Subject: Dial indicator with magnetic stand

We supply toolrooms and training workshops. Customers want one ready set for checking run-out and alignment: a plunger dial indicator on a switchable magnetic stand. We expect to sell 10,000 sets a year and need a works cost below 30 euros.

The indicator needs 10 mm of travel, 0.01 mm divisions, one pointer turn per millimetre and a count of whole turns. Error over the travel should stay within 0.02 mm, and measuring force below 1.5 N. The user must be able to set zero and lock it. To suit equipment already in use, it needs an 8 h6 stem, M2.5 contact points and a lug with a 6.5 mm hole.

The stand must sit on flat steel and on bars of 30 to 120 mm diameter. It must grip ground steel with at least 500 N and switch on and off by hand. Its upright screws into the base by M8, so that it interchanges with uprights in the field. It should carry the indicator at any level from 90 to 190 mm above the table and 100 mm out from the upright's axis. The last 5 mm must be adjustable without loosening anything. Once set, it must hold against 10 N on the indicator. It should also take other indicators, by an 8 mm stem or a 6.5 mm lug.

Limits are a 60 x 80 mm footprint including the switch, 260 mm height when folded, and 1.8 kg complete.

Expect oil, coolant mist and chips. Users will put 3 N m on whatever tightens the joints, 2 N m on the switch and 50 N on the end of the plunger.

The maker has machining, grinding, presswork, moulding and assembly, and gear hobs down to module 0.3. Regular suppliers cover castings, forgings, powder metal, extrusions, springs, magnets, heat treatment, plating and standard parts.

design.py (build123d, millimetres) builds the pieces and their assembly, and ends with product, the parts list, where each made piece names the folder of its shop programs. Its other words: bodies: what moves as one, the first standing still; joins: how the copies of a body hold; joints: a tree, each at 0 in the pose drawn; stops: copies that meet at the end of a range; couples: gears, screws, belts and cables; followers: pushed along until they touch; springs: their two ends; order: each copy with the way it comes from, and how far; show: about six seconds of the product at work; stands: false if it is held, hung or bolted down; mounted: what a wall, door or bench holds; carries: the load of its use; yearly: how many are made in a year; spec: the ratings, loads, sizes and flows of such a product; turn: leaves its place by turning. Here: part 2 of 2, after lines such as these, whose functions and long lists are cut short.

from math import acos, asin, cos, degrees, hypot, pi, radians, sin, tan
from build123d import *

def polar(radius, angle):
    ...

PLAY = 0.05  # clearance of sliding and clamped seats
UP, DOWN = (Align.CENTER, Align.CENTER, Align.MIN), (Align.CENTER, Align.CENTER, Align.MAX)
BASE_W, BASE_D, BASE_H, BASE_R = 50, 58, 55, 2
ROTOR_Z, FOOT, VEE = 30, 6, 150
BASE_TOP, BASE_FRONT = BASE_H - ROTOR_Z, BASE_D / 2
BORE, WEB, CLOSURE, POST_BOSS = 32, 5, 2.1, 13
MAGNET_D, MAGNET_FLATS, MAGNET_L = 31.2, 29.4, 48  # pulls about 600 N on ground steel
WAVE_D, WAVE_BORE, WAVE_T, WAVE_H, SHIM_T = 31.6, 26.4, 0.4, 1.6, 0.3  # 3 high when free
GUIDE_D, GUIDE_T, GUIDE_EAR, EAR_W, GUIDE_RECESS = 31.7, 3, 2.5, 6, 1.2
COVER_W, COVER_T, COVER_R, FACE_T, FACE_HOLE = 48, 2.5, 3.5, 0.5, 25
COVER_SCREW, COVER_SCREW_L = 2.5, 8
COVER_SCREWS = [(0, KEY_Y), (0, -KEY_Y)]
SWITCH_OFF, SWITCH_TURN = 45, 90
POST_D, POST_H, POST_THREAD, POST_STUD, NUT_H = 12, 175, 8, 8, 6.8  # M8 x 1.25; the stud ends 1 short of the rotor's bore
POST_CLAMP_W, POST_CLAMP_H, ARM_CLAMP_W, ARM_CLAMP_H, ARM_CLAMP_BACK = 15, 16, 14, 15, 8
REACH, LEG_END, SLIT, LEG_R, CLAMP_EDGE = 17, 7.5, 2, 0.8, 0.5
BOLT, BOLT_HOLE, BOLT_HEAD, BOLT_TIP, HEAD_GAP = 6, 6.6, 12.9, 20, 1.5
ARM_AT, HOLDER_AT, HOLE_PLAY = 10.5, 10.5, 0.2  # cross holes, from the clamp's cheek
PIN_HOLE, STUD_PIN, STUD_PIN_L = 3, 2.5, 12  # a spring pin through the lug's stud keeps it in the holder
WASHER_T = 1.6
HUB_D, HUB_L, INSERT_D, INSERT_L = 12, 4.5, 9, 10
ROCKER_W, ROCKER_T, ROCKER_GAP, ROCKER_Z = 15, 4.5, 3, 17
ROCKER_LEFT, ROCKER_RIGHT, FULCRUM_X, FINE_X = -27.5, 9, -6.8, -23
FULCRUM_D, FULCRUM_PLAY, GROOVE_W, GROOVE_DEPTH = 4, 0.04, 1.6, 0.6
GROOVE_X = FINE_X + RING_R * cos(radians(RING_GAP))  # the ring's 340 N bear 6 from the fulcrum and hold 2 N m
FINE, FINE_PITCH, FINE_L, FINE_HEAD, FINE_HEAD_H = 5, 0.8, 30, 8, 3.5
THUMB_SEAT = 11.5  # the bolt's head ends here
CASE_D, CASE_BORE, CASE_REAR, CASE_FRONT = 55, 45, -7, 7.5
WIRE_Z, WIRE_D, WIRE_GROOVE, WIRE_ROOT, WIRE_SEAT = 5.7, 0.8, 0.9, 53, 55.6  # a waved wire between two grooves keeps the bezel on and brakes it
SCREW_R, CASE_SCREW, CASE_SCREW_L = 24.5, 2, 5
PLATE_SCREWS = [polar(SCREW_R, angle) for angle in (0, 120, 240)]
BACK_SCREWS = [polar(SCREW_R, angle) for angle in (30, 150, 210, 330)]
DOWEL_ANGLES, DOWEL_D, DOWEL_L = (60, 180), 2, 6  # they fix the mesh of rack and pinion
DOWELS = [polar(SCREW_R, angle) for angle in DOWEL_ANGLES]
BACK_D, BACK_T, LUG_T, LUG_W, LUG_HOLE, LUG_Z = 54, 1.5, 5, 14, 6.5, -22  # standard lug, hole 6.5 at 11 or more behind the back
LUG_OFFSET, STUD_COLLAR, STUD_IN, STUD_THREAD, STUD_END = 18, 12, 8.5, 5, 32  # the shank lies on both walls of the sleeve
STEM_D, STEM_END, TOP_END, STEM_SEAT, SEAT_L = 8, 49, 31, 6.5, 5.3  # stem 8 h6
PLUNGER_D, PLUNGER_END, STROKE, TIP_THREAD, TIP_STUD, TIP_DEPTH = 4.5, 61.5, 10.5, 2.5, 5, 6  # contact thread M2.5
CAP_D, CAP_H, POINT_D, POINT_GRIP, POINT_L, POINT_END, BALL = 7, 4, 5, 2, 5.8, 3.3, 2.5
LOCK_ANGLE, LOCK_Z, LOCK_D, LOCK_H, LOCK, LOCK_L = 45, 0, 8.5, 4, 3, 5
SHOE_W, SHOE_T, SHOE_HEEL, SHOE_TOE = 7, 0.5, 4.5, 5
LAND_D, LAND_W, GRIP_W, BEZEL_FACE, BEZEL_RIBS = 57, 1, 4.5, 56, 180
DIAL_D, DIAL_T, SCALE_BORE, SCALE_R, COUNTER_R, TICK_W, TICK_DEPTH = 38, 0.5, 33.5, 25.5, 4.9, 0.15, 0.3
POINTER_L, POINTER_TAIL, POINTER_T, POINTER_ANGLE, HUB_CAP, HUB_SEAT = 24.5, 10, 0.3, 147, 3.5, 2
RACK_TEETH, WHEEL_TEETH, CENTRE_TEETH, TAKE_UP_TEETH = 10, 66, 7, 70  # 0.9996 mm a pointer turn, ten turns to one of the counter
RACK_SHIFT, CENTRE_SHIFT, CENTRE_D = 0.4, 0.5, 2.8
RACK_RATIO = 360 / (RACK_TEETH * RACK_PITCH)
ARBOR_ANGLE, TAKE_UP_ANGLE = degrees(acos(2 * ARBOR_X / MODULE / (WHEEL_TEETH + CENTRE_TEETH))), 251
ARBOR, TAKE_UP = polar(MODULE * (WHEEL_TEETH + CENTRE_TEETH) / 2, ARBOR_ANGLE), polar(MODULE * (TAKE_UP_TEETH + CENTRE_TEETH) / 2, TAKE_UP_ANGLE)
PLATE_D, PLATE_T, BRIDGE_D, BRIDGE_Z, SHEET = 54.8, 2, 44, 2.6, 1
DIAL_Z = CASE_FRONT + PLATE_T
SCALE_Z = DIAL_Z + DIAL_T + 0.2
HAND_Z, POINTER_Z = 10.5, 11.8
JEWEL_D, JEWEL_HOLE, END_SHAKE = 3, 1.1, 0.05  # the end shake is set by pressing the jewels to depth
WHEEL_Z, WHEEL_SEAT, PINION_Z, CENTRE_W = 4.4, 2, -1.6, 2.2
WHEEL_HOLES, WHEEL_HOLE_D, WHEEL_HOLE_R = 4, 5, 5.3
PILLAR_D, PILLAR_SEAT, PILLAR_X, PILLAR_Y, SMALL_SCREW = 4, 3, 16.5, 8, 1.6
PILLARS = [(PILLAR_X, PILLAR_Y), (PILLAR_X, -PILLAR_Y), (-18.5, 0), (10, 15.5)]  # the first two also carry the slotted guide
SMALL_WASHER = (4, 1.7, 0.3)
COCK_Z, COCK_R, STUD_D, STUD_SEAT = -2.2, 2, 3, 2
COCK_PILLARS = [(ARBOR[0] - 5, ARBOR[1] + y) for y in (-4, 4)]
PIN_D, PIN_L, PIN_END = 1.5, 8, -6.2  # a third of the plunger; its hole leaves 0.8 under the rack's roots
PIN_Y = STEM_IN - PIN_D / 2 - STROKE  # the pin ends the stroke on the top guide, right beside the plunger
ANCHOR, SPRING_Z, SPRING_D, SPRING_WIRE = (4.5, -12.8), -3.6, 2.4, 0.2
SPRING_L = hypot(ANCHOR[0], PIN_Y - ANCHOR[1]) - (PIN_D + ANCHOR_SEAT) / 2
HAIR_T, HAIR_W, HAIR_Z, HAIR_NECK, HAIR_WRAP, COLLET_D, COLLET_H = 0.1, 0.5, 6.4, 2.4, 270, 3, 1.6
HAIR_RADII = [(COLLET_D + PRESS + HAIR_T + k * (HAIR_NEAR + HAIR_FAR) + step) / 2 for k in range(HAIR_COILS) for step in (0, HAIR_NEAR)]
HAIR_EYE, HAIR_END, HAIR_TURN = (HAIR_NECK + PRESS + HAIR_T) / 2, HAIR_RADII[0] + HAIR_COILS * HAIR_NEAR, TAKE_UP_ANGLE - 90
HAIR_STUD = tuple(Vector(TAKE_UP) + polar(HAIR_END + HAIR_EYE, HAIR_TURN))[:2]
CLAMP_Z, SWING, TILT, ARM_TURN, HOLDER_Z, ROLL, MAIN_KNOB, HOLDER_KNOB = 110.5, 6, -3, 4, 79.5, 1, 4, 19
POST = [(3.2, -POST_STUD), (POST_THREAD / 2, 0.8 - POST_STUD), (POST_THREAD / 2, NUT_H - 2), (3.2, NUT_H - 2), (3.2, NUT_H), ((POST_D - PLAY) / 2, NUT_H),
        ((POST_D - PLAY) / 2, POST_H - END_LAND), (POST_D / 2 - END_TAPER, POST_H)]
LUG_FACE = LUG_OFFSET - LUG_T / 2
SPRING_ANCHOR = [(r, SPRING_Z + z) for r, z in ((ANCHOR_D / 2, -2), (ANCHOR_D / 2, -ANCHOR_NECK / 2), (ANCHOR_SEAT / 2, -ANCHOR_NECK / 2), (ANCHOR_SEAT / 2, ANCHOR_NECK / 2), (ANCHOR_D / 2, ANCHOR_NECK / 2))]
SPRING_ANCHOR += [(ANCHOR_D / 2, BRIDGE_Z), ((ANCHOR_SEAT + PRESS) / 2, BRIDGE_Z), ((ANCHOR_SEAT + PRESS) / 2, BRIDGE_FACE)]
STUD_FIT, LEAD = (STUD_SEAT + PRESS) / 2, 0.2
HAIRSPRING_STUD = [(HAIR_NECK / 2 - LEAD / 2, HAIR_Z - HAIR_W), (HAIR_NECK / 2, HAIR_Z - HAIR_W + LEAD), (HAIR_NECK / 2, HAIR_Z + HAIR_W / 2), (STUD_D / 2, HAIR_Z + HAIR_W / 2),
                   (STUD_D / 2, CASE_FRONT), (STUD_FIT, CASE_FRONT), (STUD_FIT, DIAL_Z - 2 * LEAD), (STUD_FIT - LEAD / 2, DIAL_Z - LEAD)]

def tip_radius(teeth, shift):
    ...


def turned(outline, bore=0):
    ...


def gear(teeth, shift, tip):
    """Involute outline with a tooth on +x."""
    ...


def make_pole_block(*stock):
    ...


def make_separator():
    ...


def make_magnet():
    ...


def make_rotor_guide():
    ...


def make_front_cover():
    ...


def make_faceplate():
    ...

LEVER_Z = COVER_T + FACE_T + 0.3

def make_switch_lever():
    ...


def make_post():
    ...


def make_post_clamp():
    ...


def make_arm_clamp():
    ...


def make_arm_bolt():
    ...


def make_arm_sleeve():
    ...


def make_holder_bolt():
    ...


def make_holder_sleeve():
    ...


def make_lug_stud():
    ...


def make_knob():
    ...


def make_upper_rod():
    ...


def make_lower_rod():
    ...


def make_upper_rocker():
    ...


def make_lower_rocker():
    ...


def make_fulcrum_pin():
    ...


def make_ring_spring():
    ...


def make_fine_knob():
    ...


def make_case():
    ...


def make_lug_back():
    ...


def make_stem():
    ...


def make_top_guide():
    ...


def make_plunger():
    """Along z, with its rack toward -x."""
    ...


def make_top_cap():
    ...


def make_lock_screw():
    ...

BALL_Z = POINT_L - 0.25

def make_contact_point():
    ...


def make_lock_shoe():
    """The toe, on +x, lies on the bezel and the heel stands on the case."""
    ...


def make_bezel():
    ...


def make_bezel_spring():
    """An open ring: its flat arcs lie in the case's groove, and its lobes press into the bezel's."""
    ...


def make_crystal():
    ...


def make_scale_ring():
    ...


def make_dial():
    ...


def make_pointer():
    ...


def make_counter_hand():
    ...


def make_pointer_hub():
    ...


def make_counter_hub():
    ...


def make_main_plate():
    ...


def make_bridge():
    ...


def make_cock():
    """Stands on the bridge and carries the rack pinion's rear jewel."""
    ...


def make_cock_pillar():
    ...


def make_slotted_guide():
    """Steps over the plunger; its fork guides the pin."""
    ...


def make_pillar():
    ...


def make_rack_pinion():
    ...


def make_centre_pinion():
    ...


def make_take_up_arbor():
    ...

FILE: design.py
def wheel(teeth):
    with BuildPart() as part:
        with BuildSketch():
            add(gear(teeth, -CENTRE_SHIFT, tip_radius(teeth, -CENTRE_SHIFT)))
            Circle(WHEEL_SEAT / 2, mode=Mode.SUBTRACT)
            with PolarLocations(WHEEL_HOLE_R, WHEEL_HOLES):
                Circle(WHEEL_HOLE_D / 2, mode=Mode.SUBTRACT)
        extrude(amount=SHEET)
    return part.part


def make_large_wheel():
    return wheel(WHEEL_TEETH)


def make_take_up_wheel():
    return wheel(TAKE_UP_TEETH)

def make_hairspring():
    """Half turns that grow clockwise from the arbor, then an eye that turns outward round the stud."""
    with BuildPart() as spring:
        with BuildLine() as path:
            end = Vector(HAIR_RADII[0], 0)
            for k, r in enumerate(HAIR_RADII):
                end = JernArc(end, (0, 1 if k % 2 else -1), r, -180) @ 1
            JernArc(end, (0, -1), HAIR_EYE, HAIR_WRAP)
        with BuildSketch(Plane.XZ), Locations((HAIR_RADII[0], 0)):
            Rectangle(HAIR_T, HAIR_W)
        sweep(path=path.wire())
    return spring.part


def make_hairspring_stud():
    return turned(HAIRSPRING_STUD)


def make_collet():
    return ring(COLLET_D, WHEEL_SEAT, COLLET_H)


def make_spring_anchor():
    return turned(SPRING_ANCHOR)


def make_return_spring():  # the coil's envelope; its hooks go round guide pin and anchor
    return ring(SPRING_D, SPRING_D - 2 * SPRING_WIRE, SPRING_L)


# Bought parts
def ring(outside, bore, height, align=UP):
    with BuildPart() as part:
        Cylinder(outside / 2, height, align=align)
        Hole(bore / 2)
    return part.part


def dowel(d, length):
    return turned([(0.4 * d, 0), (d / 2, 0.1 * d), (d / 2, length - 0.1 * d), (0.4 * d, length)])


def screw(d, length, countersunk=False):
    shank = [(0.4 * d, -length), (d / 2, 0.1 * d - length)]
    with BuildPart() as part:
        if countersunk:
            add(turned([*shank, (d / 2, -0.62 * d), (1.12 * d, 0)]))
            with BuildSketch():
                RegularPolygon(0.35 * d, 6)
        else:
            add(turned([*shank, (d / 2, 0), (d, 0), (d, 0.35 * d), (0.6 * d, 0.8 * d)]))
            with BuildSketch(Plane.XY.offset(0.8 * d)):
                Rectangle(d, d / 4)
                Rectangle(d / 4, d)
        extrude(amount=-d / 2, mode=Mode.SUBTRACT)
    return part.part


def hexagon(flats, height):
    with BuildPart() as part:
        with BuildSketch():
            RegularPolygon(flats / 2, 6, major_radius=False)
        extrude(amount=height)
        bevel = flats / 10
        add(turned([(flats / 2, 0), (flats / 2 + bevel, 0.6 * bevel), (flats / 2 + bevel, height - 0.6 * bevel), (flats / 2, height)]), mode=Mode.INTERSECT)
    return part.part


def make_wave_washer():
    rise = (WAVE_H - WAVE_T) / 2
    rims = [Spline(*[(*polar(d / 2, angle), rise + rise * cos(radians(3 * angle))) for angle in range(0, 360, 10)], periodic=True).edge() for d in (WAVE_BORE, WAVE_D)]
    with BuildPart() as washer:
        extrude(Face.make_surface_from_curves(*rims), amount=WAVE_T, dir=(0, 0, 1))
    return washer.part


def make_jewel():
    bore, rim, bevel = JEWEL_HOLE / 2, (JEWEL_D + 0.02) / 2, 0.15
    with BuildPart() as jewel:
        with BuildSketch(Plane.XZ):
            Polygon((bore + bevel, 0), (rim, 0), (rim, SHEET), (bore + bevel, SHEET), (bore, SHEET - bevel), (bore, bevel), align=None)
        revolve(axis=Axis.Z)
    return jewel.part


def make_post_nut():
    with BuildPart() as nut:
        add(hexagon(13, NUT_H))
        Hole(POST_THREAD / 2)
    return nut.part


def make_fine_screw():
    with BuildPart() as bolt:
        add(hexagon(FINE_HEAD, FINE_HEAD_H))
        add(turned([(1.9, -FINE_L), (FINE / 2, 0.6 - FINE_L), (FINE / 2, 0)]))
    return bolt.part


def make_lug_nut():
    with BuildPart() as nut:
        add(turned([(5, 0), (5, 6.5), (10, 6.5), (10, 11.5)]))
        Hole(STUD_THREAD / 2)
    return nut.part


def make_stud_pin():
    with BuildPart() as pin:
        Cylinder(STUD_PIN / 2, STUD_PIN_L)
        chamfer(pin.edges().filter_by(GeomType.CIRCLE), 0.5, 0.25)
        Hole(STUD_PIN / 2 - 0.5)
        Box(STUD_PIN, 0.3, STUD_PIN_L, align=(Align.MIN, Align.CENTER, Align.CENTER), mode=Mode.SUBTRACT)
    return pin.part


# Frames of the sub-assemblies
FLIP = Rot(180, 0, 0)
base = Pos(0, 0, ROTOR_Z) * Rot(90, 0, 0)
front = base * Pos(0, 0, BASE_FRONT)
post_clamp = Pos(0, 0, CLAMP_Z) * Rot(0, 0, SWING)

swivel = post_clamp * Pos(-POST_CLAMP_W / 2, -REACH) * Rot(TILT, 0, 0) * Rot(0, -90, 0)
main_knob = swivel * FLIP * Pos(0, 0, POST_CLAMP_W + WASHER_T) * Rot(0, 0, MAIN_KNOB)
arm = swivel * Pos(0, 0, ARM_AT) * Rot(0, 90, 0) * Rot(0, 0, ARM_TURN)
rocker = arm * Pos(0, 0, ROCKER_Z)
fine_screw = rocker * Pos(FINE_X, 0, ROCKER_GAP / 2 - FINE_L) * FLIP
arm_clamp = arm * Pos(0, 0, HOLDER_Z)
holder = arm_clamp * Pos(-REACH, -ARM_CLAMP_W / 2) * Rot(90, 0, 0) * Rot(0, 0, ROLL)
holder_knob = holder * FLIP * Pos(0, 0, ARM_CLAMP_W + WASHER_T) * Rot(0, 0, HOLDER_KNOB + ROLL)
stud = holder * Pos(0, 0, HOLDER_AT) * Rot(0, -90, 0)
gauge = holder * Pos(-LUG_OFFSET, 0, HOLDER_AT - LUG_Z)
plunger = gauge * Rot(-90, 0, 0)
point = plunger * Pos(0, 0, -PLUNGER_END) * FLIP
lock = gauge * Rot(0, 0, LOCK_ANGLE) * Pos(LAND_D / 2, 0, LOCK_Z) * Rot(0, 90, 0) * Rot(0, 0, 180)
CENTRE_TURN = ARBOR_ANGLE + 180 / CENTRE_TEETH
TAKE_UP_TURN = TAKE_UP_ANGLE + 180 + (180 + (TAKE_UP_ANGLE - CENTRE_TURN) * CENTRE_TEETH) / TAKE_UP_TEETH
hairspring = gauge * Pos(*TAKE_UP, HAIR_Z) * Rot(0, 0, HAIR_TURN)
return_spring = gauge * Plane((0, PIN_Y, SPRING_Z), z_dir=(ANCHOR[0], ANCHOR[1] - PIN_Y, 0)).location * Pos(0, 0, PIN_D / 2)
JEWELS = [(0, 0, CASE_FRONT), (*ARBOR, CASE_FRONT), (*TAKE_UP, CASE_FRONT), (0, 0, BRIDGE_Z), (*TAKE_UP, BRIDGE_Z), (*ARBOR, COCK_Z - SHEET)]

if __name__ == "__main__":
    pole, rotor_guide, knob, pillar = make_pole_block(), make_rotor_guide(), make_knob(), make_pillar()
    assembly = Compound(children=[
        *[base * Rot(0, turn, 0) * pole for turn in (0, 180)],  # Pole block
        base * make_separator(),  # Separator-1
        base * Pos(0, 0, CLOSURE - BASE_FRONT) * make_wave_washer(),  # Wave washer-1
        base * Pos(0, 0, CLOSURE + WAVE_H - BASE_FRONT) * ring(BORE - 0.2, 22, SHIM_T),  # Shim-1
        front * Pos(0, 0, -GUIDE_T - MAGNET_L) * make_magnet(),  # Magnet-1
        front * Pos(0, 0, -GUIDE_T) * rotor_guide,  # Rotor guide-1
        front * Pos(0, 0, -GUIDE_T - MAGNET_L) * FLIP * rotor_guide,  # Rotor guide-2
        front * make_front_cover(),  # Front cover-1
        *[front * Pos(x, y, COVER_T) * screw(COVER_SCREW, COVER_SCREW_L, True) for x, y in COVER_SCREWS],  # Cover screw
        front * Pos(0, 0, COVER_T) * make_faceplate(),  # Faceplate-1
        front * Pos(0, 0, LEVER_Z) * Rot(0, 0, SWITCH_OFF) * make_switch_lever(),  # Switch lever-1
        Pos(0, 0, BASE_H) * make_post(),  # Post-1
        Pos(0, 0, BASE_H) * Rot(0, 0, 30) * make_post_nut(),  # Post nut-1
        post_clamp * make_post_clamp(),  # Post clamp-1
        swivel * make_arm_bolt(),  # Arm bolt-1
        swivel * make_arm_sleeve(),  # Arm sleeve-1
        *[place * Pos(0, 0, -WASHER_T) * ring(12, 6.4, WASHER_T) for place in (main_knob, holder_knob)],  # Knob washer
        *[place * knob for place in (main_knob, holder_knob)],  # Knob
        *[place * FLIP * ring(INSERT_D, BOLT, INSERT_L, DOWN) for place in (main_knob, holder_knob)],  # Knob insert
        rocker * FLIP * Pos(0, 0, ROCKER_GAP / 2 + ROCKER_T) * make_lower_rod(),  # Lower rod-1
        rocker * FLIP * make_lower_rocker(),  # Lower rocker-1
        rocker * Pos(FULCRUM_X, 0) * Rot(90, 0, 0) * make_fulcrum_pin(),  # Fulcrum pin-1
        rocker * make_upper_rocker(),  # Upper rocker-1
        rocker * Pos(0, 0, ROCKER_GAP / 2 + ROCKER_T) * make_upper_rod(),  # Upper rod-1
        rocker * Pos(FINE_X, 0) * Rot(90, 0, 0) * make_ring_spring(),  # Ring spring-1
        fine_screw * make_fine_screw(),  # Fine screw-1
        fine_screw * FLIP * Pos(0, 0, -THUMB_SEAT) * make_fine_knob(),  # Fine knob-1
        arm_clamp * Rot(0, 0, -90) * make_arm_clamp(),  # Arm clamp-1
        holder * make_holder_bolt(),  # Holder bolt-1
        holder * make_holder_sleeve(),  # Holder sleeve-1
        stud * make_lug_stud(),  # Lug stud-1
        stud * Rot(90, 0, 0) * make_stud_pin(),  # Stud pin-1
        stud * Pos(0, 0, LUG_FACE + LUG_T) * ring(10, 5.3, 1),  # Lug washer-1
        stud * Pos(0, 0, LUG_FACE + LUG_T + 1) * make_lug_nut(),  # Lug nut-1
        gauge * make_lug_back(),  # Lug back-1
        *[gauge * Pos(x, y, CASE_REAR - BACK_T) * FLIP * screw(CASE_SCREW, CASE_SCREW_L) for x, y in BACK_SCREWS],  # Back screw
        gauge * make_case(),  # Case-1
        plunger * FLIP * make_stem(),  # Stem-1
        plunger * make_top_guide(),  # Top guide-1
        plunger * make_plunger(),  # Plunger-1
        plunger * Pos(0, 0, TOP_END) * make_top_cap(),  # Top cap-1
        point * make_contact_point(),  # Contact point-1
        point * Pos(0, 0, BALL_Z) * Sphere(BALL / 2),  # Contact ball-1
        gauge * Pos(0, PIN_Y, PIN_END) * dowel(PIN_D, PIN_L),  # Guide pin-1
        gauge * make_slotted_guide(),  # Slotted guide-1
        gauge * Pos(ANCHOR) * make_spring_anchor(),  # Spring anchor-1
        return_spring * make_return_spring(),  # Return spring-1
        gauge * Pos(0, 0, CASE_FRONT) * make_main_plate(),  # Main plate-1
        *[gauge * Pos(x, y, DIAL_Z) * screw(CASE_SCREW, CASE_SCREW_L, True) for x, y in PLATE_SCREWS],  # Plate screw
        *[gauge * Pos(x, y, DIAL_Z - LEAD - DOWEL_L) * dowel(DOWEL_D, DOWEL_L) for x, y in DOWELS],  # Plate dowel
        *[gauge * Pos(x, y) * pillar for x, y in PILLARS],  # Pillar
        gauge * Pos(0, 0, BRIDGE_Z) * make_bridge(),  # Bridge-1
        *[gauge * Pos(x, y, BRIDGE_Z) * ring(*SMALL_WASHER, DOWN) for x, y in PILLARS[2:]],  # Bridge washer
        *[gauge * Pos(x, y, BRIDGE_Z - (SHEET if k < 2 else SMALL_WASHER[2])) * FLIP * screw(SMALL_SCREW, 5) for k, (x, y) in enumerate(PILLARS)],  # Bridge screw
        *[gauge * Pos(x, y) * make_cock_pillar() for x, y in COCK_PILLARS],  # Cock pillar
        gauge * Pos(0, 0, COCK_Z - SHEET) * make_cock(),  # Cock-1
        *[gauge * Pos(place) * make_jewel() for place in JEWELS],  # Jewel
        gauge * Pos(ARBOR) * make_rack_pinion(),  # Rack pinion-1
        gauge * Rot(0, 0, CENTRE_TURN) * make_centre_pinion(),  # Centre pinion-1
        gauge * Pos(TAKE_UP) * make_take_up_arbor(),  # Take-up arbor-1
        gauge * Pos(*ARBOR, WHEEL_Z) * Rot(0, 0, ARBOR_ANGLE + 180) * make_large_wheel(),  # Large wheel-1
        gauge * Pos(*TAKE_UP, WHEEL_Z) * Rot(0, 0, TAKE_UP_TURN) * make_take_up_wheel(),  # Take-up wheel-1
        gauge * Pos(*TAKE_UP, WHEEL_Z + SHEET) * make_collet(),  # Collet-1
        hairspring * make_hairspring(),  # Hairspring-1
        gauge * Pos(HAIR_STUD) * make_hairspring_stud(),  # Hairspring stud-1
        gauge * Pos(0, 0, DIAL_Z) * make_dial(),  # Dial-1
        gauge * Pos(*TAKE_UP, HAND_Z) * Rot(0, 0, 87) * make_counter_hand(),  # Counter hand-1
        gauge * Pos(*TAKE_UP, HAND_Z) * make_counter_hub(),  # Counter hub-1
        gauge * Pos(0, 0, POINTER_Z) * make_pointer_hub(),  # Pointer hub-1
        gauge * Pos(0, 0, POINTER_Z) * Rot(0, 0, POINTER_ANGLE) * make_pointer(),  # Pointer-1
        gauge * Pos(0, 0, WIRE_Z) * make_bezel_spring(),  # Bezel spring-1
        gauge * make_bezel(),  # Bezel-1
        gauge * Pos(0, 0, SCALE_Z) * make_scale_ring(),  # Scale ring-1
        gauge * Pos(0, 0, SCALE_Z + DIAL_T) * make_crystal(),  # Crystal-1
        lock * make_lock_shoe(),  # Lock shoe-1
        lock * Pos(0, 0, SHOE_T) * make_lock_screw(),  # Lock screw-1
    ])

MADE = {  # the poles are of pure iron powder
    "Pole block": ("sintered steel", "black paint"), "Separator": ("zinc", "black paint"), "Rotor guide": ("acetal (POM)", "white plastic"),
    "Front cover": ("ABS", "black plastic"), "Faceplate": ("aluminium 5052-H32", "#2a94ee paint"), "Switch lever": ("PA6", "black plastic"),
    "Post": ("steel C45", "chrome"), "Upper rod": ("steel C45", "chrome"), "Lower rod": ("steel C45", "chrome"),
    "Knob": ("PA6", "black plastic"), "Fine knob": ("ABS", "black plastic"),
    **dict.fromkeys(["Post clamp", "Arm clamp", "Arm bolt", "Arm sleeve", "Holder bolt", "Holder sleeve", "Lug stud"], ("alloy steel 42CrMo4", "blackened steel")),
    **dict.fromkeys(["Upper rocker", "Lower rocker"], ("sintered steel", "blackened steel")), "Ring spring": ("spring steel", "blackened steel"),
    "Case": ("aluminium 6061-T6", "aluminium"), "Bezel": ("aluminium 6061-T6", "aluminium"), "Lug back": ("zinc", "light grey paint"), "Crystal": ("acrylic", "clear"),
    **dict.fromkeys(["Stem", "Top guide", "Plunger"], ("stainless steel 420", "stainless steel")),
    **dict.fromkeys(["Top cap", "Lock screw"], ("free-cutting steel 11SMnPb30", "nickel")), "Lock shoe": ("stainless steel 304", "stainless steel"),
    **dict.fromkeys(["Contact point", "Fulcrum pin"], ("steel C45", "nickel")),
    **dict.fromkeys(["Main plate", "Bridge", "Cock", "Slotted guide", "Large wheel", "Take-up wheel"], ("brass C260", "brass")),
    **dict.fromkeys(["Pillar", "Cock pillar", "Spring anchor", "Collet", "Hairspring stud"], ("brass C360", "brass")),
    **dict.fromkeys(["Pointer hub", "Counter hub"], ("brass C260", "nickel")),
    **dict.fromkeys(["Rack pinion", "Centre pinion", "Take-up arbor"], ("tool steel O1", "steel")),
    "Hairspring": ("phosphor bronze", "bronze"), "Return spring": ("spring steel", "steel"), "Bezel spring": ("stainless spring steel 301", "stainless steel"),
    "Dial": ("aluminium 5052-H32", "white paint"), "Scale ring": ("aluminium 5052-H32", "white paint"),
    "Pointer": ("brass C260", "black paint"), "Counter hand": ("brass C260", "black paint"),
}
BOUGHT = {
    "Cover screw": "ISO10642 M2.5x8", "Post nut": "ISO4032 M8", "Knob washer": "ISO7089 M6",
    "Plate dowel": "ISO2338 2x6", "Fine screw": "ISO4017 M5x30", "Lug washer": "ISO7089 M5", "Lug nut": "DIN466 M5", "Back screw": "ISO7045 M2x5",
    "Contact ball": "BALL 2.5", "Plate screw": "ISO10642 M2x5", "Bridge screw": "ISO7045 M1.6x5",
}
pieces = {name: {"folder": name.lower().replace(" ", "_").replace("-", "_"), "material": material, "finish": finish} for name, (material, finish) in MADE.items()}
pieces |= {name: {"bought": size} for name, size in BOUGHT.items()}
pieces["Magnet"] = {"bought": "ferrite rotor magnet Y40, 31.2 x 48, two flats, grooved ends, magnetised across", "material": "ferrite", "finish": "dark grey plastic", "grams": 174}
pieces["Wave washer"] = {"bought": "wave spring washer for bearing 6201, 31.6 x 26.4 x 0.4, 50 N", "material": "spring steel", "finish": "steel", "grams": 0.75, "flexible": True}
pieces["Shim"] = {"bought": "shim ring 22 x 32 x 0.3, steel, DIN 988", "material": "mild steel", "finish": "steel", "grams": 1}
pieces["Knob insert"] = {"bought": "knurled brass bush for moulding in, M6, 9 x 10", "material": "brass", "finish": "brass", "grams": 3}
pieces["Jewel"] = {"bought": "ruby hole jewel 3 x 1, hole 1.1", "material": "ruby", "finish": "#b0203c plastic", "grams": 0.03}
pieces["Guide pin"] = {"bought": "grooved pin 1.5 x 8, half-length reverse-taper grooves, steel, ISO 8741", "material": "mild steel", "finish": "steel", "grams": 0.11}
pieces["Stud pin"] = {"bought": "slotted spring pin ISO 8752 2.5 x 12, heavy duty, 4.38 kN", "material": "spring steel", "finish": "oiled spring steel", "grams": 0.27, "flexible": True}
pieces["Bridge washer"] = {"bought": "plain washer 1.7 x 4 x 0.3, steel, ISO 7089", "material": "mild steel", "finish": "zinc steel", "grams": 0.03}
pieces["Dial"]["inside"] = pieces["Scale ring"]["inside"] = "black paint"
pieces["Hairspring"]["flexible"] = pieces["Bezel spring"]["flexible"] = True
for name in ("Pointer hub", "Counter hub", "Upper rod", "Lower rod"):
    pieces[name]["set"] = True
for name in ("Back screw", "Lug nut"):
    pieces[name]["finish"] = "nickel"


def thread(male, d, pitch, start, end):
    return {"male": male, "d": d, "pitch": pitch, "from": start, "to": end}


pieces["Knob insert"]["threads"] = [thread(False, BOLT, 1, [0, 0, 0], [0, 0, -INSERT_L])]
pieces["Post"]["threads"] = [thread(True, POST_THREAD, 1.25, [0, 0, -POST_STUD], [0, 0, POST[2][1]])]
pieces["Separator"]["threads"] = [thread(False, POST_THREAD, 1.25, [0, BASE_TOP, 0], [0, BORE / 2, 0])]
pieces["Top cap"]["threads"] = pieces["Contact point"]["threads"] = [thread(True, TIP_THREAD, 0.45, [0, 0, -TIP_STUD], [0, 0, 0])]
pieces["Plunger"]["threads"] = [thread(False, TIP_THREAD, 0.45, [0, 0, z], [0, 0, z + way * TIP_DEPTH]) for z, way in ((TOP_END, -1), (-PLUNGER_END, 1))]
pieces["Lock screw"]["threads"] = [thread(True, LOCK, 0.5, [0, 0, -LOCK_L], [0, 0, 0])]
pieces["Case"]["threads"] = [thread(False, LOCK, 0.5, *(list(Vector(d / 2, 0, LOCK_Z).rotate(Axis.Z, LOCK_ANGLE)) for d in (CASE_D, CASE_BORE)))]


def at(frame, x=0, y=0, z=0):
    return list((frame * Pos(x, y, z)).position)


def way(frame, x=0, y=0, z=1):
    return list((frame * Pos(x, y, z)).position - frame.position)


def joint(name, kind, on, moves, frame, **more):
    return {"name": name, "type": kind, "on": on, "moves": moves, "at": at(frame), "axis": way(frame), **more}


def copies(name, *numbers):
    return [f"{name}-{n}" for n in numbers]


def ones(*names):
    return [f"{name}-1" for name in names]


def put(what, direction=None, travel=10, **more):
    step = {"put": [what] if isinstance(what, str) else what, **more}
    return step | {"from": direction, "travel": travel} if direction else step


FORWARD, BACKWARD, UPWARD = way(gauge), way(gauge, z=-1), way(plunger)
MAIN_LOOSE, HOLDER_LOOSE = {"main knob": 180}, {"holder knob": 180}
KNOB_OFF, LUG_SWING = 12 * 360, 25
SWUNG_OUT = MAIN_LOOSE | {"tilt": -75}
product = {
    "name": "Dial indicator on a magnetic stand",
    "yearly": 10000,
    "pieces": pieces,
    "bodies": {
        "base": ones("Separator"),
        "rotor": ones("Magnet", "Shim", "Switch lever") + copies("Rotor guide", 1, 2),
        "post clamp": ones("Post clamp", "Knob washer"),
        "swivel": ones("Arm sleeve"),
        "draw bolt": ones("Arm bolt"),
        "main knob": ones("Knob", "Knob insert"),
        "lower arm": ones("Lower rod", "Lower rocker", "Fulcrum pin", "Ring spring"),
        "fine screw": ones("Fine screw", "Fine knob"),
        "upper arm": ones("Upper rod", "Upper rocker"),
        "arm clamp": ["Arm clamp-1", "Knob washer-2"],
        "holder knob": ["Knob-2", "Knob insert-2"],
        "holder": ones("Holder sleeve"),
        "holder bolt": ones("Holder bolt"),
        "stud": ones("Lug stud", "Stud pin", "Lug washer"),
        "lug nut": ones("Lug nut"),
        "indicator": ones("Lug back", "Case", "Stem", "Top guide", "Slotted guide", "Spring anchor", "Return spring",
                          "Main plate", "Bridge", "Cock", "Hairspring stud", "Dial", "Bezel spring", "Lock shoe") + copies("Back screw", 1, 2, 3, 4) + copies("Plate screw", 1, 2, 3)
        + copies("Plate dowel", 1, 2) + copies("Pillar", 1, 2, 3, 4) + copies("Bridge screw", 1, 2, 3, 4) + copies("Bridge washer", 1, 2) + copies("Cock pillar", 1, 2) + copies("Jewel", 1, 2, 3, 4, 5, 6),
        "plunger": ones("Plunger", "Top cap", "Contact point", "Contact ball", "Guide pin"),
        "rack pinion": ones("Rack pinion", "Large wheel"),
        "pointer": ones("Centre pinion", "Pointer hub", "Pointer"),
        "counter": ones("Take-up arbor", "Take-up wheel", "Collet", "Hairspring", "Counter hub", "Counter hand"),  # only the hairspring's inner end turns
        "bezel": ones("Bezel", "Scale ring", "Crystal"),
        "lock screw": ones("Lock screw"),
    },

    "joins": [
        *[["Separator-1", pole, "overmould"] for pole in copies("Pole block", 1, 2)],  # die-cast between the poles
        ["Switch lever-1", "Rotor guide-1", "snap"], ["Faceplate-1", "Front cover-1", "glue"],
        ["Knob-1", "Knob insert-1", "overmould"], ["Knob-2", "Knob insert-2", "overmould"], ["Fine knob-1", "Fine screw-1", "overmould"],
        *[[f"{arm} rod-1", f"{arm} rocker-1", join] for arm in ("Lower", "Upper") for join in ("press", "stake")],
        ["Fulcrum pin-1", "Lower rocker-1", "glue"],  # retaining compound keeps the pin in its seats when an overload lifts the upper rocker
        ["Stud pin-1", "Lug stud-1", "press"], *[[copy, "Case-1", "press"] for copy in copies("Plate dowel", 1, 2)],
        ["Stem-1", "Case-1", "press"], ["Top guide-1", "Case-1", "press"], ["Guide pin-1", "Plunger-1", "press"],
        ["Contact ball-1", "Contact point-1", "crimp"],  # the socket's rim is rolled in over the ball
        *[[copy, "Main plate-1", "press"] for copy in copies("Jewel", 1, 2, 3) + copies("Pillar", 1, 2, 3, 4) + ones("Hairspring stud")],
        *[[copy, "Bridge-1", "press"] for copy in copies("Jewel", 4, 5) + copies("Cock pillar", 1, 2) + ones("Spring anchor")],
        *[[copy, "Cock-1", "press"] for copy in copies("Jewel", 6) + copies("Cock pillar", 1, 2)],
        ["Large wheel-1", "Rack pinion-1", "press"], ["Take-up wheel-1", "Take-up arbor-1", "press"],
        ["Collet-1", "Take-up arbor-1", "press"], ["Hairspring-1", "Collet-1", "solder"],
        ["Counter hub-1", "Take-up arbor-1", "press"], ["Pointer hub-1", "Centre pinion-1", "press"], ["Counter hub-1", "Counter hand-1", "stake"],
        ["Pointer hub-1", "Pointer-1", "stake"], ["Dial-1", "Main plate-1", "glue"], ["Crystal-1", "Bezel-1", "snap"], ["Scale ring-1", "Bezel-1", "glue"],
    ],
    "joints": [  # one loosened knob frees all the joints of its clamp; the other moves under "after" only make room
        joint("switch", "hinge", "base", "rotor", base, range=[0, SWITCH_TURN], holds_by=["Wave washer-1", "Shim-1"]),
        joint("height", "turn-slide", "base", "post clamp", post_clamp, range={"slide": [BASE_H + NUT_H + POST_CLAMP_H / 2 - CLAMP_Z, 128], "turn": [-180, 180]}, comes_out=True,
              after=MAIN_LOOSE | {"tilt": 90}, holds_by=["Post clamp-1", "Post-1"]),
        joint("tilt", "hinge", "post clamp", "swivel", swivel, after=MAIN_LOOSE | {"height.slide": 100}, holds_by=["Arm sleeve-1", "Post clamp-1"]),
        joint("draw", "slide", "swivel", "draw bolt", swivel, range=[0, HOLE_PLAY + PLAY], after=MAIN_LOOSE, holds_by=["Arm bolt-1", "Lower rod-1"]),
        joint("main knob", "screw", "draw bolt", "main knob", main_knob, pitch=1, range=[0, KNOB_OFF], comes_out=True),
        joint("reach", "turn-slide", "swivel", "lower arm", arm, range={"slide": [-2.5, 47], "turn": [-108, 90]}, comes_out=True, after=SWUNG_OUT,
              holds_by=["Arm bolt-1", "Lower rod-1"]),  # drawn out until the fine knob clears the post, the arm turns all round
        joint("fine screw", "screw", "lower arm", "fine screw", rocker * Pos(FINE_X, 0), pitch=FINE_PITCH, range=[-3960, 1240], comes_out=True, after=SWUNG_OUT),
        joint("fine", "hinge", "lower arm", "upper arm", rocker * Pos(FULCRUM_X, 0) * Rot(-90, 0, 0), range=[-8.2, 10.8]),  # it rocks on the pin, and the ring holds it there
        joint("holder height", "turn-slide", "upper arm", "arm clamp", arm_clamp, range={"slide": [-41.3, 43], "turn": [-180, 180]}, comes_out=True, after=SWUNG_OUT | HOLDER_LOOSE, holds_by=["Arm clamp-1", "Upper rod-1"]),
        joint("aim", "hinge", "arm clamp", "holder", holder, after=HOLDER_LOOSE, holds_by=["Holder sleeve-1", "Arm clamp-1"]),
        joint("holder draw", "slide", "holder", "holder bolt", holder, range=[0, HOLE_PLAY + PLAY], after=HOLDER_LOOSE, holds_by=["Holder bolt-1", "Lug stud-1"]),
        joint("stud play", "slide", "holder", "stud", stud, range=[0, (PIN_HOLE - STUD_PIN) / 2], after=HOLDER_LOOSE, holds_by=["Holder bolt-1", "Lug stud-1"]),
        joint("lug", "hinge", "stud", "indicator", stud, range=[-LUG_SWING, LUG_SWING], after={"lug nut": 180}, holds_by=["Lug stud-1", "Lug back-1"]),
        joint("lug nut", "screw", "stud", "lug nut", stud, pitch=0.8, range=[0, KNOB_OFF + 720], comes_out=True),
        joint("holder knob", "screw", "holder bolt", "holder knob", holder_knob, pitch=1, range=[0, KNOB_OFF], comes_out=True),
        joint("plunger", "slide", "indicator", "plunger", plunger, range=[0, STROKE]),
        joint("rack pinion", "hinge", "indicator", "rack pinion", gauge * Pos(ARBOR)),
        joint("pointer", "hinge", "indicator", "pointer", gauge),
        joint("counter", "hinge", "indicator", "counter", gauge * Pos(TAKE_UP)),
        joint("zero", "hinge", "indicator", "bezel", gauge, after={"lock": 180}, holds_by=["Bezel spring-1", "Bezel-1"]),
        joint("lock", "screw", "indicator", "lock screw", lock, pitch=0.5, range=[0, 2880], comes_out=True),
    ],
    "stops": [
        *[{"joint": "switch", "at": end, "between": ["Switch lever-1", "Front cover-1"]} for end in (0, SWITCH_TURN)],
        {"joint": "plunger", "at": 0, "between": ["Top cap-1", "Top guide-1"]},
        {"joint": "plunger", "at": STROKE, "between": ["Guide pin-1", "Top guide-1"]},
    ],
    "couples": [
        {"follows": "rack pinion", "drive": "plunger", "ratio": RACK_RATIO, "between": ["Rack pinion-1", "Plunger-1"]},
        {"follows": "pointer", "drive": "rack pinion", "ratio": -WHEEL_TEETH / CENTRE_TEETH, "between": ["Centre pinion-1", "Large wheel-1"]},
        {"follows": "counter", "drive": "pointer", "ratio": -CENTRE_TEETH / TAKE_UP_TEETH, "between": ["Take-up wheel-1", "Centre pinion-1"]},
    ],
    "followers": [{"joint": "fine", "between": ["Upper rocker-1", "Fine screw-1"], "toward": -1}],
    "springs": [
        {"copy": "Return spring-1", "from": ["plunger", at(return_spring)], "to": ["indicator", at(return_spring, z=SPRING_L)]},
        {"copy": "Hairspring-1", "from": ["counter", at(hairspring, HAIR_RADII[0])], "to": ["indicator", at(hairspring, HAIR_END + HAIR_EYE, HAIR_EYE)]},  # its eye is soldered to the stud
        {"copy": "Ring spring-1", **{end: [body, at(rocker, GROOVE_X, 0, side * (ROCKER_GAP / 2 + ROCKER_T - GROOVE_DEPTH))] for end, body, side in (("from", "lower arm", -1), ("to", "upper arm", 1))}},
    ],
    "order": [  # separator and knobs are cast or moulded in place, not slid on
        put(copies("Pole block", 1, 2)), put("Separator-1", way(base, z=-1), BASE_D),
        put("Wave washer-1", way(base), BASE_D), put("Shim-1", way(base), BASE_D),
        {"group": "rotor", "steps": [put("Magnet-1"), put("Rotor guide-1", way(base)), put("Rotor guide-2", way(base, z=-1))]},
        put("@rotor", way(base), BASE_D), put("Front cover-1", way(base)), put(copies("Cover screw", 1, 2), way(base)),
        put("Faceplate-1", way(base)), put("Switch lever-1", way(base)),
        {"group": "post", "steps": [put("Post-1"), put("Post nut-1", [0, 0, -1], 20)]}, put("@post", [0, 0, 1]),
        put("Post clamp-1", [0, 0, 1], POST_H), put("Arm sleeve-1", way(swivel)), put("Arm bolt-1", way(swivel), 55),
        {"group": "arm", "steps": [
            put("Lower rocker-1"), put("Lower rod-1", way(arm, z=-1)), put("Fulcrum pin-1", way(arm)),
            {"group": "upper arm", "steps": [put("Upper rocker-1"), put("Upper rod-1", way(arm))]}, put("@upper arm", way(arm)),
            put("Ring spring-1", way(arm, 0, -1, 0), 20),  # spread with pliers, then slid along its grooves
            {"group": "fine screw", "steps": [put("Fine screw-1"), put("Fine knob-1", way(fine_screw))]}, put("@fine screw", way(arm, z=-1), 20)]},
        put("@arm", way(arm), 50),
        put("Knob washer-1", way(main_knob), 15),
        {"group": "main knob", "steps": [put("Knob insert-1"), put("Knob-1", way(main_knob))]}, put("@main knob", way(main_knob), 15),
        put("Arm clamp-1", way(arm), 50), put("Holder sleeve-1", FORWARD), put("Holder bolt-1", FORWARD, 55), put("Lug stud-1", way(stud), 20), put("Stud pin-1", UPWARD, 20),
        put("Knob washer-2", BACKWARD, 15),
        {"group": "holder knob", "steps": [put("Knob insert-2"), put("Knob-2", BACKWARD)]}, put("@holder knob", BACKWARD, 15),
        {"group": "indicator", "steps": [
            put("Case-1"), put("Stem-1", way(point)), put("Top guide-1", UPWARD), put("Plunger-1", way(point), 100), put("Guide pin-1", BACKWARD), put("Top cap-1", UPWARD),
            {"group": "point", "steps": [put("Contact point-1"), put("Contact ball-1", way(point))]}, put("@point", way(point)),
            {"group": "movement", "steps": [
                put("Main plate-1"), put(copies("Jewel", 1, 2, 3) + copies("Pillar", 1, 2, 3, 4) + ones("Hairspring stud"), BACKWARD), put("Centre pinion-1", BACKWARD),
                {"group": "take-up", "steps": [put("Take-up arbor-1"), put("Take-up wheel-1", FORWARD), put("Collet-1", FORWARD), put("Hairspring-1", FORWARD)]}, put("@take-up", BACKWARD),
                {"group": "rack pinion", "steps": [put("Rack pinion-1"), put("Large wheel-1", FORWARD)]}, put("@rack pinion", BACKWARD),
                {"group": "bridge", "steps": [put("Bridge-1"), put(copies("Jewel", 4, 5) + copies("Cock pillar", 1, 2) + ones("Spring anchor"), BACKWARD),
                                              put("Cock-1", BACKWARD), put("Jewel-6", BACKWARD)]}, put("@bridge", BACKWARD),
                put(copies("Bridge washer", 1, 2), BACKWARD), put(copies("Bridge screw", 3, 4), BACKWARD)]},
            put("@movement", FORWARD, 20, turn={"at": at(gauge), "axis": FORWARD, "angle": 10}),  # wound up by the pointer's pivot, then turned into mesh with the rack
            put(copies("Plate dowel", 1, 2), FORWARD), put(copies("Plate screw", 1, 2, 3), FORWARD),
            put("Return spring-1", BACKWARD), put("Slotted guide-1", BACKWARD, 15), put(copies("Bridge screw", 1, 2), BACKWARD, 15),
            put("Dial-1", FORWARD), {"group": "counter hand", "steps": [put("Counter hand-1"), put("Counter hub-1", FORWARD)]}, put("@counter hand", FORWARD),
            {"group": "pointer", "steps": [put("Pointer-1"), put("Pointer hub-1", FORWARD)]},
            put("Bezel spring-1", in_place="opened"), put("Bezel-1", FORWARD, 15), put("Scale ring-1", FORWARD), put("@pointer", FORWARD), put("Crystal-1", FORWARD),
            put("Lock shoe-1", way(lock)), put("Lock screw-1", way(lock)), put("Lug back-1", BACKWARD), put(copies("Back screw", 1, 2, 3, 4), BACKWARD)]},
        put("@indicator", way(stud), 30), put("Lug washer-1", way(stud), 15), put("Lug nut-1", way(stud), 15),
    ],
    "show": [
        {"move": {"switch": SWITCH_TURN}, "seconds": 1},
        {"move": {"fine screw": 540}, "seconds": 1},
        {"move": {"plunger": 10}, "seconds": 3},
        {"move": {"plunger": 0}, "seconds": 1.5},
    ],
    "stands": False, "mounted": copies("Pole block", 1, 2),
    "carries": [{"on": ["Case-1"], "newtons": 10}],
    "spec": {
        "size": [None, None, BASE_H + POST_H], "grams": 1600, "mates": [["Separator-1", "M8"], ["Plunger-1", "M2.5"]],
        "work": [{"drive": "plunger", "by": "finger", "out": "pointer", "travel": 3600}],
        "loads": [{"joint": "switch", "newton_metres": 2}, {"joint": "main knob", "newton_metres": 3}, {"joint": "holder knob", "newton_metres": 3}, {"joint": "plunger", "newtons": 50}],
    },
}
